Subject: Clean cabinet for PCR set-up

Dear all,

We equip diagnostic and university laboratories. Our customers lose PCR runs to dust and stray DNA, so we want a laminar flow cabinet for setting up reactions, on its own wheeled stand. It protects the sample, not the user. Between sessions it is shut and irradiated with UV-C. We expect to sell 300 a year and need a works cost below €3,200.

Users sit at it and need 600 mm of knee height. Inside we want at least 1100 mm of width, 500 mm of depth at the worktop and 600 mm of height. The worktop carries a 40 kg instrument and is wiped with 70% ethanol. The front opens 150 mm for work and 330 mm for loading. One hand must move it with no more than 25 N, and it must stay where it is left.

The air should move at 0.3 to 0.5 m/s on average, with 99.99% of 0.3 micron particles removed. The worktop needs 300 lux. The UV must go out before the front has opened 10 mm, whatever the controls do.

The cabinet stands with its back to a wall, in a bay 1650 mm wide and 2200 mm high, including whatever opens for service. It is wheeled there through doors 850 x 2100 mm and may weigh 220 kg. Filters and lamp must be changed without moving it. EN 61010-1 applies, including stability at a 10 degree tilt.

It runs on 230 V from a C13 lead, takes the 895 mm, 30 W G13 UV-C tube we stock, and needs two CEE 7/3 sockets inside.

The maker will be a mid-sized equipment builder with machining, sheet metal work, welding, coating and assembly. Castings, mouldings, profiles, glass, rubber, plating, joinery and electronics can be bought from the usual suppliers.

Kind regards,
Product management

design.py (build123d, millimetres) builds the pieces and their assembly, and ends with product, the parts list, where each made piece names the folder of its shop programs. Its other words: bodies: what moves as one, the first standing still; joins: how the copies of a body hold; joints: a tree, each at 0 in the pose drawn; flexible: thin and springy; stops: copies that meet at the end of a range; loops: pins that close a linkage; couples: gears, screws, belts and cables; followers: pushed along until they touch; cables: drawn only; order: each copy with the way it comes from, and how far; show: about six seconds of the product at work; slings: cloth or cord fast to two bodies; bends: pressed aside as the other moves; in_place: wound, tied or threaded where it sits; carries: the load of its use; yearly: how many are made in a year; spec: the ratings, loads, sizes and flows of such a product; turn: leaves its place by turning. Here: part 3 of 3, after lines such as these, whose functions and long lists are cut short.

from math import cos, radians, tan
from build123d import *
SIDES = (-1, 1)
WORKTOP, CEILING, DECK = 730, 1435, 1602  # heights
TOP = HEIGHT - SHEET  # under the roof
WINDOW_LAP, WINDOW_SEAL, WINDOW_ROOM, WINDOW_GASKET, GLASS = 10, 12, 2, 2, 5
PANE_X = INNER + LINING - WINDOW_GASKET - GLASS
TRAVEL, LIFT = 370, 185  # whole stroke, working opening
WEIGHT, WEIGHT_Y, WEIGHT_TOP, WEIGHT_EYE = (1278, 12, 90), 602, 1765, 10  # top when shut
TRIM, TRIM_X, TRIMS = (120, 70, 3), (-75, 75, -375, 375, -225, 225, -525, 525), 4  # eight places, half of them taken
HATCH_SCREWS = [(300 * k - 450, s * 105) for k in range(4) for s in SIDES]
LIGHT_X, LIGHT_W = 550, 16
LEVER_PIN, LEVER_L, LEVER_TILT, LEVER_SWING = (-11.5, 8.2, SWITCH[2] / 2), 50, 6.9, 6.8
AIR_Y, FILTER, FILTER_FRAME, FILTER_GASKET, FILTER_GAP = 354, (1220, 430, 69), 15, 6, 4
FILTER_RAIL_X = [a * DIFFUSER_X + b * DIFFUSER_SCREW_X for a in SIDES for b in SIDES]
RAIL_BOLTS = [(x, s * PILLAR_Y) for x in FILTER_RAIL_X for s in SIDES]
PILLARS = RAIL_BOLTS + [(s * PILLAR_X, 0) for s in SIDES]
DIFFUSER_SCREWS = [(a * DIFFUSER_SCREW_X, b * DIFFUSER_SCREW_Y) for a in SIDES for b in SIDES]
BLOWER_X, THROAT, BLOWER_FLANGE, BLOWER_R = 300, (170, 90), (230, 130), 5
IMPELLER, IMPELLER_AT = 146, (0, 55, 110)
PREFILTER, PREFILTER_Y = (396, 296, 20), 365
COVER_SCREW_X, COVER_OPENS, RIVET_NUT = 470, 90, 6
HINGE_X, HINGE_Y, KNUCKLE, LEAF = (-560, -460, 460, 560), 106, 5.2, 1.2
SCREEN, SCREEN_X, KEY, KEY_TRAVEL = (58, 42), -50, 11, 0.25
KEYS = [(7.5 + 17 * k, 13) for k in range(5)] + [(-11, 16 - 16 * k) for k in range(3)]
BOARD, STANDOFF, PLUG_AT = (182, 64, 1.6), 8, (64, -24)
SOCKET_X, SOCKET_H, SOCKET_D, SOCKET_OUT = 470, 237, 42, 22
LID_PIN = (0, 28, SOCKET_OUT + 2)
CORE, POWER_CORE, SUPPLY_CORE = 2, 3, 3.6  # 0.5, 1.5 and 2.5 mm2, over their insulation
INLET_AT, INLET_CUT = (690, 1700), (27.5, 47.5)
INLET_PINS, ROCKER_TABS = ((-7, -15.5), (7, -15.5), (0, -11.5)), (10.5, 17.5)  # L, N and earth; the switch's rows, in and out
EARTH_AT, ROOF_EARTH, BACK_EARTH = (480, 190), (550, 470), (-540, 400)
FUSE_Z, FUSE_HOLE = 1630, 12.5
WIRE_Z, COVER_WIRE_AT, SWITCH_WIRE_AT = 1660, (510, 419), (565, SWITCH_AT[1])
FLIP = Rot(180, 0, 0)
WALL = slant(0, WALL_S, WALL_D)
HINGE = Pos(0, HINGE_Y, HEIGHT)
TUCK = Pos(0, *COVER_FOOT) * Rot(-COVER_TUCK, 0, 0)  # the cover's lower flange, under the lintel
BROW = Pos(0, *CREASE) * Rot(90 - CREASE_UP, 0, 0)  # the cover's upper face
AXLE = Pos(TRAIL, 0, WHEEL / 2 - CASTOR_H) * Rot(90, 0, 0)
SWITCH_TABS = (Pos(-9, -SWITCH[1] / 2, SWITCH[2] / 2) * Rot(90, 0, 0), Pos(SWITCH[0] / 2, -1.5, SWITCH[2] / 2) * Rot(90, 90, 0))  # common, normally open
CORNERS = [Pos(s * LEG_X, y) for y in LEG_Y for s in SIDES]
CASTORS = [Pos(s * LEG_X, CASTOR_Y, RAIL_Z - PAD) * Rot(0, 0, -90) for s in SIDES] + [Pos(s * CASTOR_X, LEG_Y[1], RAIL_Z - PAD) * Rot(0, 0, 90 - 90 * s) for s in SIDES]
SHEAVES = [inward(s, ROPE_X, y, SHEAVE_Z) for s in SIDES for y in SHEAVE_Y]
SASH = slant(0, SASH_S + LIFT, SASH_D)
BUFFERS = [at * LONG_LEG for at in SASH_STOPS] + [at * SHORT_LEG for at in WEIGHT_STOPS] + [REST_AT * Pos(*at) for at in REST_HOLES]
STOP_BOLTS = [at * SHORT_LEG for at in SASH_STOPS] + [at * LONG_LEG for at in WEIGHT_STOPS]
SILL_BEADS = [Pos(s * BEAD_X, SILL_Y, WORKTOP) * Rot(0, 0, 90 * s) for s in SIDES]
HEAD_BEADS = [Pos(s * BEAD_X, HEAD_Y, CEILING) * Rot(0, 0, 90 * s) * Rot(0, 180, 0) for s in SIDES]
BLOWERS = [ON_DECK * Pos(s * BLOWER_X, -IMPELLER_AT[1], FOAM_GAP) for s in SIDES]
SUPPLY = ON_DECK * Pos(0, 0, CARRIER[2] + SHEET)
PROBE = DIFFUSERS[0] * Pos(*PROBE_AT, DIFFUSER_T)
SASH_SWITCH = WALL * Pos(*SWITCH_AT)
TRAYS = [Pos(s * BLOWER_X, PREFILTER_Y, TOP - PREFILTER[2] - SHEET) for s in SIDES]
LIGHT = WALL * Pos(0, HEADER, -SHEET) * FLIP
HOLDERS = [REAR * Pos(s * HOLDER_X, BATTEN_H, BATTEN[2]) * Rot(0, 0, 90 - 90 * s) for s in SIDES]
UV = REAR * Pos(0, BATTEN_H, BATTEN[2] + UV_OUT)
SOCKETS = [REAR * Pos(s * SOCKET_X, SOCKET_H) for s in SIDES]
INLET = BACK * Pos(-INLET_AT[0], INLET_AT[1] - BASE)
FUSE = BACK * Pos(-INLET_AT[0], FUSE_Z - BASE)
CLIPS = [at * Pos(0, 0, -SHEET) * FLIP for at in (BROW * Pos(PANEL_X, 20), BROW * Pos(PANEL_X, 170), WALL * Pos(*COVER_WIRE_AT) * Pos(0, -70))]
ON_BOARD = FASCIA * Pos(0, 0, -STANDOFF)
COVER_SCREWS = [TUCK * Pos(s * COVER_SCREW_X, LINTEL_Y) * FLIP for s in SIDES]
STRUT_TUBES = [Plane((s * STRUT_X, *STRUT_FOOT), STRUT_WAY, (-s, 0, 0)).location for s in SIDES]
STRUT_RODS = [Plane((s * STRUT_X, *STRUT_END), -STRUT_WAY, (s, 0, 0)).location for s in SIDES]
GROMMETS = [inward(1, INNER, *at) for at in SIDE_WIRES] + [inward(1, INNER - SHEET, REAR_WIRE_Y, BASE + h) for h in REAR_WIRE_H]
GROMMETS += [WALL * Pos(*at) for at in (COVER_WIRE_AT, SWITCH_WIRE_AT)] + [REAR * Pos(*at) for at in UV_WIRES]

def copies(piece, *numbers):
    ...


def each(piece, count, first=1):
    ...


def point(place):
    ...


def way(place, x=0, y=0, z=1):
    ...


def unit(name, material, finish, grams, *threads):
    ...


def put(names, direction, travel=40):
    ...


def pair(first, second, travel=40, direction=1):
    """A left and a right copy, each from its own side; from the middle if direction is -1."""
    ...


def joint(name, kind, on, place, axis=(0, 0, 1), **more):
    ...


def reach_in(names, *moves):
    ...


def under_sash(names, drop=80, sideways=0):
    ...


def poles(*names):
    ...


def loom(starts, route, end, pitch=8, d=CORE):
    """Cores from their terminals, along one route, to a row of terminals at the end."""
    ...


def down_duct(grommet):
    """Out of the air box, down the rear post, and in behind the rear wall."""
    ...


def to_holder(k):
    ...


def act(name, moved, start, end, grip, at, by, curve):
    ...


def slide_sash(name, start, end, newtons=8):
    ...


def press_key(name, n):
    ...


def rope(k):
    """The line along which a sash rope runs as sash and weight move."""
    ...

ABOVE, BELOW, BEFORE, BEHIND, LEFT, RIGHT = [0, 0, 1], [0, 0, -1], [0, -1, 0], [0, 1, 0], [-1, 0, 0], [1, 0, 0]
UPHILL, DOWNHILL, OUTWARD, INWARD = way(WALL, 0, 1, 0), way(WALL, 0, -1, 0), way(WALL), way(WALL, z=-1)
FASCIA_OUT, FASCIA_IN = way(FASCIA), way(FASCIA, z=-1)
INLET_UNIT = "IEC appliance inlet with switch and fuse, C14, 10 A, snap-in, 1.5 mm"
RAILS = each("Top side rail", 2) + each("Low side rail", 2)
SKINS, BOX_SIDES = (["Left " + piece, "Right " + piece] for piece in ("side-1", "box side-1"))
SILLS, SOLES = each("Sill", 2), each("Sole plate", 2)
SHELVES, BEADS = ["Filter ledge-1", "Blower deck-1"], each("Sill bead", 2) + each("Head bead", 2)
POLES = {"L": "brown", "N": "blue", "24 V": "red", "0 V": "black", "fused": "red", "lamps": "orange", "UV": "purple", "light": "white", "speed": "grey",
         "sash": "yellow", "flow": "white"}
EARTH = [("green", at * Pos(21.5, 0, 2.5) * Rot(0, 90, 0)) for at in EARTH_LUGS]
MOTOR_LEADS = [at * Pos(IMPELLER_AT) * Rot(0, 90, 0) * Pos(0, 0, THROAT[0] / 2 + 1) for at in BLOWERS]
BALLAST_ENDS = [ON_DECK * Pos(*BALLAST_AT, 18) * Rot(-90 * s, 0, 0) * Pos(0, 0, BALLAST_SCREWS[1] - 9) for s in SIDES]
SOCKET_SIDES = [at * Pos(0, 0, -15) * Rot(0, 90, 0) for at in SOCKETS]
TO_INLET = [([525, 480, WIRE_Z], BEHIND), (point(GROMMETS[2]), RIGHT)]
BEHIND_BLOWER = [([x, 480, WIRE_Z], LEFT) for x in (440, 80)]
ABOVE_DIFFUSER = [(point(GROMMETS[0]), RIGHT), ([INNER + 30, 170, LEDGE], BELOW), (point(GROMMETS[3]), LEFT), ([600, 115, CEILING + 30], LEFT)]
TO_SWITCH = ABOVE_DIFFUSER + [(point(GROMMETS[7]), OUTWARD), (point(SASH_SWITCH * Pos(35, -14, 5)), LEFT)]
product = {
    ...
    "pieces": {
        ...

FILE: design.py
        "Mains rocker": unit(INLET_UNIT, "PC", "red plastic", 1.5),
        "Grommet": {**unit("rubber grommet for a 14 mm hole, 14 x 10, 1.5 mm panel", "rubber", "black rubber", 0.7), "flexible": True},
        "Port plug": {**unit("blind rubber grommet for a 5 mm hole, 1.5 mm panel", "rubber", "grey rubber", 0.3), "flexible": True},
    },
    "bodies": {
        "frame": [],
        "sash": ["Sash glass-1", "Sash strip-1", "Sash seal-1", "Sash striker-1", *[c for piece in ("Hanger bush", "Hanger washer", "Hanger bolt", "Hanger nut", "Rope eye") for c in each(piece, 2)]],
        "weight": ["Counterweight-1", *each("Trim plate", TRIMS), *each("Weight screw", 2 + TRIMS), *each("Rope eye", 4, 3)],
        "cover": ["Front cover-1", "Keypad plate-1", "Keypad overlay-1", "Control board-1", "Display-1", *each("Key switch", 8), *each("Ball stud", 4, 3),
                  *[c for piece in ("Cover end", "Strut lug", "Stud nut", "Cable clip") for c in each(piece, 2)], *each("Moving leaf", 4), *each("Hinge screw", 12),
                  *[c for piece in ("Standoff", "Board screw") for c in each(piece, 6)]],
        "rocker": ["Mains rocker-1"],
        "switch lever": ["Switch lever-1"],
        **{f"key {n}": [f"Key-{n}"] for n in range(1, 9)},
        **{f"{body} {n}": [f"{piece}-{n}" for piece in pieces] for n in range(1, 5) for body, *pieces in (
            ("sheave", "Sheave", "Bearing outer ring"), ("castor", "Castor fork"), ("wheel", "Castor wheel"), ("foot", "Levelling foot", "Foot pad"), ("lock nut", "Lock nut"))},
        **{f"{body} {n}": [f"{piece}-{n}"] for n in (1, 2) for body, piece in (
            ("fan", "Blower wheel"), ("lid", "Socket lid"), ("cover screw", "Cover screw"), ("strut", "Gas spring tube"), ("rod", "Gas spring rod"), ("prefilter", "Prefilter"))},
    },
    "joins": [
        # MIG fillet and butt welds in the stand
        *[[rail, f"Leg-{n + end}", "weld"] for rail, n in zip(RAILS, (1, 2, 1, 2)) for end in (0, 2)],
        *[[rail, other, "weld"] for rail in ("Top rear rail-1", "Low rear rail-1") for other in ("Leg-3", "Leg-4", "Middle post-1")],
        *[["Foot rail-1", rail, "weld"] for rail in RAILS[2:]],
        *[[f"Foot plate-{n}", other, "weld"] for n in range(1, 5) for other in (f"Leg-{n}", f"Weld nut M12-{n}")],
        *[[f"Castor plate-{n}", other, "weld"] for n, rail in enumerate(RAILS[2:] + 2 * ["Low rear rail-1"], 1) for other in (rail, f"Weld nut M12-{n + 4}")],
        # tight seams round the plenum, stitch welds elsewhere, caulked after coating; nuts and studs by resistance
        *[[shelf, wall, "weld"] for shelf in SHELVES for wall in ("Rear wall-1", "Front wall-1", *BOX_SIDES)],
        *[[SKINS[k], other, "weld"] for k in (0, 1) for other in (SILLS[k], SOLES[k], BOX_SIDES[k], f"Post back-{k + 1}", f"Rear post-{k + 1}", "Front wall-1", "Front bearer-1", "Lintel-1",
                                                                 f"Strut pad-{k + 1}", f"Weld nut M6-{9 + k}")],
        *[["Rear wall-1", other, "weld"] for other in ("Lamp batten-1", "Weight rest-1", "Bearer-3", "Rear post-1", "Rear post-2", *BOX_SIDES)],
        *[[SILLS[k], other, "weld"] for k in (0, 1) for other in (f"Rear post-{k + 1}", SOLES[k], *each("Bearer", 3))],
        *[[SOLES[k], nut, "weld"] for k in (0, 1) for nut in each("Weld nut M6", 2 * k + 2, 2 * k + 1)],
        *[[f"Axle pad-{n}", other, "weld"] for n in range(1, 5) for other in (BOX_SIDES[n > 2], f"Weld nut M6-{n + 4}")],
        *[["Filter ledge-1", stud, "weld"] for stud in each("Weld stud", len(PILLARS))],
        *[["Blower deck-1", other, "weld"] for other in ["Earth stud-1", *each("Baffle", 2), *each("Weld nut M6", 18, 11)]],
        *[["Roof-1", tray, "weld"] for tray in each("Prefilter tray", 2)], ["Roof-1", "Earth stud-2", "weld"], ["Back panel-1", "Earth stud-3", "weld"],
        *[["Front cover-1", other, "weld"] for other in each("Cover end", 2) + each("Strut lug", 2)],
        # silicone and adhesive tape; an undrawn bead seals the worktop's edges
        *[["Worktop-1", bearer, "glue"] for bearer in each("Bearer", 3)],
        *[[f"Window gasket-{k + 1}", other, "glue"] for k in (0, 1) for other in (SKINS[k], f"Side window-{k + 1}")],
        *[[f"Window seal-{k + 1}", other, "glue"] for k in (0, 1) for other in (SILLS[k], f"Side window-{k + 1}")],
        *[[f"Foam tape-{n}", bead, "glue"] for n, bead in enumerate(BEADS, 3)],
        *[[f"Foam tape-{n}", other, "glue"] for n in (1, 2) for other in ("Rear wall-1", f"Weight guide-{n}")],
        ["Sash glass-1", "Sash strip-1", "glue"], ["Sash strip-1", "Sash seal-1", "glue"], ["Sash glass-1", "Sash striker-1", "glue"], ["Sash wiper-1", "Front wall-1", "glue"],
        ["Service hatch-1", "Hatch gasket-1", "glue"], ["HEPA frame-1", "HEPA gasket-1", "glue"],
        ["Keypad plate-1", "Front cover-1", "glue"], ["Keypad overlay-1", "Keypad plate-1", "glue"],
        *[["Filter ledge-1", seal, "glue"] for seal in each("Corner seal", 4)],
        *[[f"Cable clip-{n}", "Front cover-1" if n < 3 else "Front wall-1", "glue"] for n in (1, 2, 3)],
        *[[f"Sheave-{n}", f"Bearing outer ring-{n}", "press"] for n in range(1, 5)],
        *[["Front cover-1", standoff, "press"] for standoff in each("Standoff", 6)],
        *[["Control board-1", part, "solder"] for part in ["Display-1", *each("Key switch", 8)]],
        *[["Lintel-1", nut, "crimp"] for nut in each("Rivet nut", 2)],
        *[[f"Sash rope-{n}", eye, "crimp"] for n in (1, 2) for eye in copies("Rope eye", n, n + 2)],  # swaged and proof-loaded by the rope's maker
        ["Mains inlet-1", "Right side-1", "snap"], ["Fuse holder-1", "Right side-1", "snap"],
    ],
    "joints": [
        joint("sash", "slide", "frame", SASH, (0, 1, 0), range=[-LIFT, TRAVEL - LIFT]),  # balanced to 1 N; some 7 N of friction keep it at any height
        joint("weight", "slide", "frame", Pos(0, WEIGHT_Y, WEIGHT_TOP - LIFT), range=[LIFT - TRAVEL, LIFT]),
        *[joint(f"sheave {n}", "hinge", "frame", Pos(at.position), (-1, 0, 0)) for n, at in enumerate(SHEAVES, 1)],
        *[joint(f"cover screw {n}", "screw", "frame", at, pitch=0.7, range=[0, 4320], comes_out=True) for n, at in enumerate(COVER_SCREWS, 1)],
        joint("cover", "hinge", "frame", HINGE * Pos(0, 0, KNUCKLE / 2), (-1, 0, 0), range=[0, COVER_OPENS], after={"cover screw 1": 4320, "cover screw 2": 4320},
              holds_by=["Gas spring tube-1", "Gas spring rod-1"]),  # both gas springs hold it up, and their full length ends its swing
        *[joint(f"strut {n}", "hinge", "frame", at) for n, at in enumerate(STRUT_TUBES, 1)],
        *[joint(f"rod {n}", "slide", f"strut {n}", at, (-1, 0, 0), range=[-5, 85]) for n, at in enumerate(STRUT_RODS, 1)],
        *[joint(f"key {n}", "slide", "cover", ON_BOARD * Pos(*at), (0, 0, -1), range=[0, KEY_TRAVEL]) for n, at in enumerate(KEYS, 1)],
        *[joint(f"fan {n}", "hinge", "frame", at * Pos(IMPELLER_AT), (1, 0, 0)) for n, at in enumerate(BLOWERS, 1)],
        # the sockets' own springs, which are not drawn, shut their lids
        *[joint(f"lid {n}", "hinge", "frame", at * Pos(LID_PIN), (-1, 0, 0), range=[0, 90], holds_by="hand") for n, at in enumerate(SOCKETS, 1)],
        *[joint(f"prefilter {n}", "slide", "frame", at, range=[0, 30], loose=True) for n, at in enumerate(TRAYS, 1)],
        # screwed up, the feet let it down on its castors; they also go 9 further out, which lifts the cabinet
        *[joint(f"foot {n}", "screw", "frame", at, pitch=1.75, range=[0, 4320], after={f"lock nut {n}": -4320}, holds_by=[f"Lock nut-{n}", f"Foot plate-{n}"])
          for n, at in enumerate(CORNERS, 1)],
        *[joint(f"lock nut {n}", "screw", f"foot {n}", at, pitch=1.75, range=[-4320, 0]) for n, at in enumerate(CORNERS, 1)],
        *[joint(f"castor {n}", "hinge", "frame", at) for n, at in enumerate(CASTORS, 1)],
        *[joint(f"wheel {n}", "hinge", f"castor {n}", at * AXLE) for n, at in enumerate(CASTORS, 1)],
        joint("rocker", "hinge", "frame", INLET * Pos(0, 14, 2), (0, -1, 0), range=[0, 18]),
        joint("switch lever", "hinge", "frame", SASH_SWITCH * Pos(LEVER_PIN), (0, 0, -1), range=[0, LEVER_SWING]),
    ],
    "stops": [{"joint": "sash", "at": -LIFT, "between": ["Sash seal-1", "Worktop-1"]}, {"joint": "sash", "at": TRAVEL - LIFT, "between": ["Sash glass-1", "Buffer-1"]}],
    "followers": [{"joint": "switch lever", "between": ["Switch lever-1", "Sash striker-1"], "toward": -1}],
    "bends": [["Sash wiper-1", "Sash glass-1"]],
    "loops": [{"between": [f"rod {n}", "cover"], "at": point(at), "axis": RIGHT} for n, at in enumerate(STRUT_RODS, 1)],
    "couples": [{"follows": "weight", "drive": "sash", "ratio": -1, "cable": True}],
    "slings": [[copy, "sash", "weight"] for copy in each("Sash rope", 2)],
    "cables": [
        rope(0), rope(1),
        *loom([(POLES[pole], INLET * Pos(*pin, -32) * FLIP) for pole, pin in zip("LN", INLET_PINS)], [], INLET * Pos(0, ROCKER_TABS[0], -32) * FLIP, d=POWER_CORE),
        *loom(poles("L", "N"), TO_INLET, INLET * Pos(0, ROCKER_TABS[1], -32) * FLIP, d=POWER_CORE),
        *loom([EARTH[0]], TO_INLET[1:], INLET * Pos(*INLET_PINS[2], -32) * FLIP, d=POWER_CORE),
        *loom([EARTH[6]], [([450, 520, 1720], ABOVE), ([512, ROOF_EARTH[1], 1825], ABOVE)], EARTH[1][1], d=POWER_CORE),
        *loom([EARTH[3]], down_duct(4), EARTH[2][1], d=POWER_CORE),
        *loom(poles("24 V", "fused"), TO_INLET + [([INLET_AT[0], 560, FUSE_Z], BEHIND)], FUSE * Pos(0, 0, -36) * FLIP, 5, POWER_CORE),
        *loom([EARTH[5], *poles("L", "N")], BEHIND_BLOWER, SUPPLY * Pos(-35, 104, 17), d=POWER_CORE),
        *loom(poles("24 V", "0 V"), BEHIND_BLOWER, SUPPLY * Pos(25, 104, 17), d=SUPPLY_CORE),
        *loom(poles("24 V", "0 V", "speed"), BEHIND_BLOWER + [([-150, 480, WIRE_Z], LEFT)], MOTOR_LEADS[0], 3, POWER_CORE),
        *loom(poles("24 V", "0 V", "speed"), [], MOTOR_LEADS[1], 3, POWER_CORE),
        *loom(poles("fused", "0 V", "flow"), ABOVE_DIFFUSER + [([PROBE.position.X + 30, 115, CEILING + 30], LEFT), ([PROBE.position.X, 135, CEILING + 5], BEHIND)], PROBE * Pos(0, -6, 4) * Rot(90, 0, 0), 2.2),
        *loom(poles("lamps", "light"), ABOVE_DIFFUSER, LIGHT * Pos(LIGHT_X - 25, -LIGHT_W / 2, LIGHT_W / 2) * Rot(90, 0, 0), 4),
        # the ballast has its plus only through the sash switch, and its return only through the board
        *[core for pole, tab in zip(poles("lamps", "sash"), SWITCH_TABS) for core in loom([pole], TO_SWITCH, SASH_SWITCH * tab * Pos(0, 0, 8))],
        *loom(poles("sash", "UV"), [], BALLAST_ENDS[0]),
        *[core for k, s in enumerate(SIDES) for core in loom([("white", BALLAST_ENDS[1] * Pos(10 * s + x, 0)) for x in (-4, 4)], to_holder(k), HOLDERS[k] * Pos(0, 0, -3) * FLIP, 2.5)],
        *loom([EARTH[4], *poles("L", "N")], down_duct(4), SOCKET_SIDES[1] * Pos(0, 0, SOCKET_D / 2), 3, POWER_CORE),
        *loom([(colour, SOCKET_SIDES[1] * FLIP * Pos(x, 0, SOCKET_D / 2)) for colour, x in (("green", -3), ("brown", 0), ("blue", 3))], [], SOCKET_SIDES[0] * Pos(0, 0, SOCKET_D / 2), 3, POWER_CORE),
        {"d": 6, "finish": "grey plastic", "through": [  # nine cores from as many poles to the control board, drawn from one
            ["frame", point(poles("fused")[0][1]), ABOVE], ["frame", point(CLIPS[2] * Pos(0, 0, 5)), UPHILL], ["frame", point(GROMMETS[6]), OUTWARD],
            ["frame", point(GROMMETS[6] * Pos(-20, 0, 40)), LEFT],  # a loop along the hinge line
            *[["cover", point(at * Pos(0, 0, 5)), way(BROW, 0, -1, 0)] for at in CLIPS[1::-1]], ["cover", point(ON_BOARD * Pos(*PLUG_AT, -BOARD[2])), FASCIA_OUT]]},
    ],
    "order": [
        put("Low rear rail-1", ABOVE), put("Middle post-1", ABOVE), put("Top rear rail-1", ABOVE), *pair("Leg-3", "Leg-4"),
        put(RAILS, BEFORE), put(copies("Leg", 1, 2), BEFORE), put("Foot rail-1", ABOVE, 60),
        {"group": "plates", "steps": [put(each("Foot plate", 4) + each("Castor plate", 4), ABOVE), put(each("Weld nut M12", 8), ABOVE)]},
        put("@plates", BELOW),
        {"group": "ledge", "steps": [put("Filter ledge-1", ABOVE), put(each("Weld stud", len(PILLARS)), BELOW)]},
        {"group": "deck", "steps": [put("Blower deck-1", ABOVE), put(each("Weld nut M6", 18, 11) + ["Earth stud-1"], BELOW), put(each("Baffle", 2), BELOW)]},
        *[{"group": f"sill {k}", "steps": [put(SOLES[k], ABOVE), put(each("Weld nut M6", 2 * k + 2, 2 * k + 1), ABOVE), put(SILLS[k], ABOVE)]} for k in (0, 1)],
        *[{"group": f"pad {n}", "steps": [put(f"Axle pad-{n}", ABOVE), put(f"Weld nut M6-{n + 4}", way(at, z=-1))]} for n, at in enumerate(SHEAVES, 1)],
        *[{"group": f"side {k}", "steps": [put(SKINS[k], ABOVE), put(f"Strut pad-{k + 1}", [-SIDES[k], 0, 0]), put(f"Weld nut M6-{9 + k}", [SIDES[k], 0, 0], 10),
                                           put(f"Post back-{k + 1}", INWARD)]} for k in (0, 1)],
        {"group": "carcass", "steps": [
            put("Rear wall-1", ABOVE), put("Lamp batten-1", BEFORE), put("Weight rest-1", BEHIND), put("@ledge", BEFORE), put("@deck", BEFORE), *pair(*BOX_SIDES), put("Front wall-1", OUTWARD),
            *pair("Rear post-1", "Rear post-2"), *pair("@sill 0", "@sill 1"), put(each("Bearer", 3), BELOW, 70), *pair("@side 0", "@side 1", 100),
            put("Front bearer-1", BELOW, 70), put("Lintel-1", OUTWARD), *[put(f"@pad {n}", way(at, z=-1), 30) for n, at in enumerate(SHEAVES, 1)]]},
        put(each("Castor head", 4) + each("Castor fork", 4) + each("Castor wheel", 4), BELOW),
        {"group": "feet", "steps": [put(each("Levelling foot", 4) + each("Foot pad", 4), BELOW), put(each("Lock nut", 4), ABOVE, 50)]}, put("@feet", BELOW),
        put("@carcass", ABOVE), put(each("Stand bolt", 4), BELOW, 60), put(each("Rivet nut", 2), way(COVER_SCREWS[0])),
        put("Worktop-1", BEFORE, 650), put(each("Worktop screw", 3), BELOW),
        *[{**reach_in(f"{piece}-{n}", (-90 * s, 0, -45), (0, -700, 0)), "turn": {"at": [s * PANE_X, 0, CEILING - WINDOW_ROOM], "axis": BEHIND, "angle": 30 * s}}
          for piece in ("Window gasket", "Side window") for n, s in enumerate(SIDES, 1)],
        {"put": each("Window seal", 2), "in_place": "poured"},
        *[step for n, (bead, at) in enumerate(zip(BEADS, SILL_BEADS + HEAD_BEADS), 1) for step in (
            {"group": f"bead {n}", "steps": [put(bead, ABOVE), put(f"Foam tape-{n + 2}", way(at, 0, -1, 0))]}, reach_in(f"@bead {n}", way(at, 0, 90, 0), way(at, z=60)),
            reach_in(each("Bead screw", 3 * n, 3 * n - 2), way(at, z=60), way(at, 0, 90, 0)))],
        put(each("Sash guide", 2), UPHILL, 1150), *pair(each("Guide screw", 5), each("Guide screw", 10, 6), 30, -1),
        *pair("Foam tape-1", "Foam tape-2", 20, -1), *pair("Weight guide-1", "Weight guide-2", 20, -1), put(each("Buffer", 6, 5) + each("Buffer stud", 6, 5), ABOVE),
        put(each("Grommet", 6), LEFT, 10), put(each("Grommet", 8, 7), OUTWARD, 10), put(each("Grommet", 10, 9), BEHIND, 10), put(each("Port plug", 2), BEFORE, 10),
        put(each("Blower gasket", 2), ABOVE), put(each("Blower spacer", 8), ABOVE), put(each("Blower", 2) + each("Blower wheel", 2), ABOVE, 260), put(each("Blower bolt", 8), ABOVE, 20),
        {"group": "supply", "steps": [put("Supply carrier-1", ABOVE), put("Power supply-1", ABOVE), put(each("Supply screw", 4), BELOW)]},
        reach_in("@supply", (0, 0, 60), (0, -500, 0)), put(["Terminal strip-1", "UV ballast-1"], ABOVE, 260), put(each("Deck screw", 6), ABOVE),
        *[put(part, ABOVE) for part in ("Earth lug-1", "Earth nut-1", *each("Earth lug", 7, 4), "Earth nut-4")], put("Cable clip-3", INWARD),
        put(["Mains inlet-1", "Mains rocker-1", "Fuse holder-1"], BEHIND, 50),
        *[reach_in(names, way(WALL, z=out), (0, 0, -100)) for names, out in (("Sash wiper-1", 3), ("LED light-1", -25), (each("Light screw", 2), -25))],
        put(["Sash switch-1", "Switch lever-1"], OUTWARD), put(each("Switch screw", 2), OUTWARD),
        put(each("Lamp holder", 2) + each("Socket", 2) + each("Socket lid", 2), BEFORE), put(each("Holder screw", 4) + each("Socket screw", 8), BEFORE),
        {"put": each("Corner seal", 4), "in_place": "poured"}, put(each("Filter pillar", len(PILLARS)), BELOW, 130),
        {"put": ["UV tube-1", *each("UV tube cap", 2)], "turn": {"at": point(UV), "axis": RIGHT, "angle": 90}, "from": BEFORE, "travel": 600},
        {"group": "hatch", "steps": [put("Service hatch-1", OUTWARD), put("Hatch gasket-1", INWARD), put(each("Hatch spacer", len(HATCH_SCREWS)), INWARD)]},
        put("@hatch", OUTWARD, 80), put(each("Hatch screw", len(HATCH_SCREWS)), OUTWARD),
        {"group": "pane", "steps": [put("Sash glass-1", OUTWARD), put("Sash striker-1", OUTWARD)]},
        put("@pane", UPHILL, 950), put("Sash strip-1", DOWNHILL), put("Sash seal-1", DOWNHILL),
        {"group": "balance", "steps": [put("Counterweight-1", ABOVE), put(each("Trim plate", TRIMS), BEHIND),
                                       put(each("Weight screw", 2 + TRIMS, 3), BEHIND)]}, put("@balance", ABOVE, 400),
        *[step for n, at in enumerate(SHEAVES, 1) for step in (
            {"group": f"pulley {n}", "steps": [put(f"Sheave-{n}", way(at)), put([f"Bearing inner ring-{n}", f"Bearing outer ring-{n}"], way(at)),
                                               put(f"Sheave spacer-{n}", way(at, z=-1))]},
            put(f"@pulley {n}", ABOVE, 80), reach_in(f"Sheave bolt-{n}", way(at, z=55), (0, 60 if n % 2 else -60, 0)))],
        # the ropes come with their eyes on, and are laid into the sheaves from above
        reach_in(each("Hanger bush", 2), way(WALL, z=-6), way(WALL, 0, 80, 0), way(WALL, z=80)), put(each("Hanger washer", 2), OUTWARD), put(each("Hanger bolt", 2), OUTWARD),
        {"put": each("Sash rope", 2) + each("Rope eye", 4), "in_place": "threaded"},
        *[reach_in(f"Hanger nut-{n}", way(WALL, z=-7), way(WALL, -20 * s, 80, 0), way(WALL, z=80)) for n, s in enumerate(SIDES, 1)], put(each("Weight screw", 2), BEHIND),
        *[step for n, at in enumerate(STOP_BOLTS, 1) for step in (
            {"group": f"stop {n}", "steps": [put(f"Stop bracket-{n}", ABOVE), put([f"Buffer-{n}", f"Buffer stud-{n}"], way(BUFFERS[n - 1], z=-1))]},
            put(f"@stop {n}", way(at)), put(f"Stop bolt-{n}", way(at, z=-1)))],
        # the filter goes in as it is changed: under the sash, past the UV tube, and up between the pillars
        under_sash(["HEPA frame-1", "HEPA filter-1", "HEPA gasket-1"], 130), under_sash(each("Filter rail", len(FILTER_RAIL_X))), under_sash(each("Rail bolt", len(RAIL_BOLTS))),
        {"group": "ceiling", "steps": [put("Diffuser-1", ABOVE), put("Airflow sensor-1", ABOVE), put("Sensor nut-1", BELOW)]},
        under_sash("@ceiling", sideways=30), under_sash("Diffuser-2", sideways=-30), under_sash(each("Diffuser screw", 2 * len(DIFFUSER_SCREWS))),
        {"group": "back", "steps": [put("Back panel-1", BEHIND), put("Earth stud-3", BEHIND), put("Earth lug-3", BEFORE), put("Earth nut-3", BEFORE)]},
        put("@back", BEHIND), put(each("Back screw", 10), BEHIND),
        {"group": "top", "steps": [put("Roof-1", ABOVE), put(each("Prefilter tray", 2), BELOW), put("Earth stud-2", ABOVE), put("Earth lug-2", BELOW), put("Earth nut-2", BELOW)]},
        put("@top", ABOVE), put(each("Roof screw", 14), ABOVE),
        {"group": "controller", "steps": [put("Control board-1", FASCIA_OUT), put(["Display-1", *each("Key switch", 8), *each("Key", 8)], FASCIA_OUT)]},
        {"group": "front", "steps": [put("Front cover-1", ABOVE), put(each("Standoff", 6), FASCIA_OUT), put(each("Cover end", 2) + each("Strut lug", 2), BEHIND),
                                     put(each("Cable clip", 2), BEHIND), put("Keypad plate-1", FASCIA_OUT), put("@controller", FASCIA_IN), put(each("Board screw", 6), FASCIA_IN),
                                     put("Keypad overlay-1", FASCIA_OUT)]},
        *pair(*[[f"Gas spring tube-{n}", f"Gas spring rod-{n}", *copies("Ball stud", n, n + 2)] for n in (1, 2)], 20, -1),
        *pair("Stud nut-1", "Stud nut-2", 10, -1), put("@front", way(TUCK, 0, -1, 0), 80),  # the nuts are tightened later, with the cover open
        put(each("Fixed leaf", 4) + each("Moving leaf", 4), ABOVE), put(each("Hinge screw", 24), ABOVE), put(each("Cover screw", 2), way(COVER_SCREWS[0])),
        put(each("Prefilter", 2), ABOVE),
    ],
    "show": [{"move": {"sash": -LIFT}, "seconds": 1}, {"move": {"key 3": KEY_TRAVEL}, "seconds": 0.3}, {"light": True, "move": {"key 3": 0}, "seconds": 0.7},
             {"move": {"sash": TRAVEL - LIFT}, "seconds": 1.8}, {"move": {"sash": 0}, "seconds": 1}, {"move": {"fan 1": 1440, "fan 2": 1440}, "seconds": 1.2, "steady": True}],
    "carries": [{"on": ["Worktop-1"], "newtons": 500}],
    "spec": {
        "size": [1476, 643, 1863], "grams": 193000, "volts": 230, "watts": 450,  # over feet and pull tabs; watts without the sockets' load
        "mates": [], "wetted": ["Worktop-1"], "meets": ["water", "ethanol"], "range_c": [10, 40],
        "flows": [{"of": "air", "in": [BLOWER_X + 150, PREFILTER_Y, TOP - 50], "out": [0, AIR_Y, WORKTOP + 100], "bore": 5}],
        "work": [{"drive": "sash", "by": "hand", "out": "weight", "travel": TRAVEL}],
        "acts": [
            slide_sash("sash up to working height", -LIFT, 0), press_key("key press, fan", 1),
            *[act("socket lid open", f"lid {n}", 0, 90, f"Socket lid-{n}", at * Pos(0, -28, SOCKET_OUT + 2.5), ["spring of the bought socket"], [[0, 1.5], [90, 3]])
              for n, at in enumerate(SOCKETS, 1)],
            slide_sash("sash up to load and wipe", 0, TRAVEL - LIFT), slide_sash("sash shut", TRAVEL - LIFT, -LIFT, 6), press_key("key press, UV", 3),
            act("lift prefilter out", "prefilter 1", 0, 30, "Prefilter-1", TRAYS[0] * Pos(0, 0, PREFILTER[2] + 10), ["its weight"], [[0, 3.5], [30, 3.5]])],
    },
}
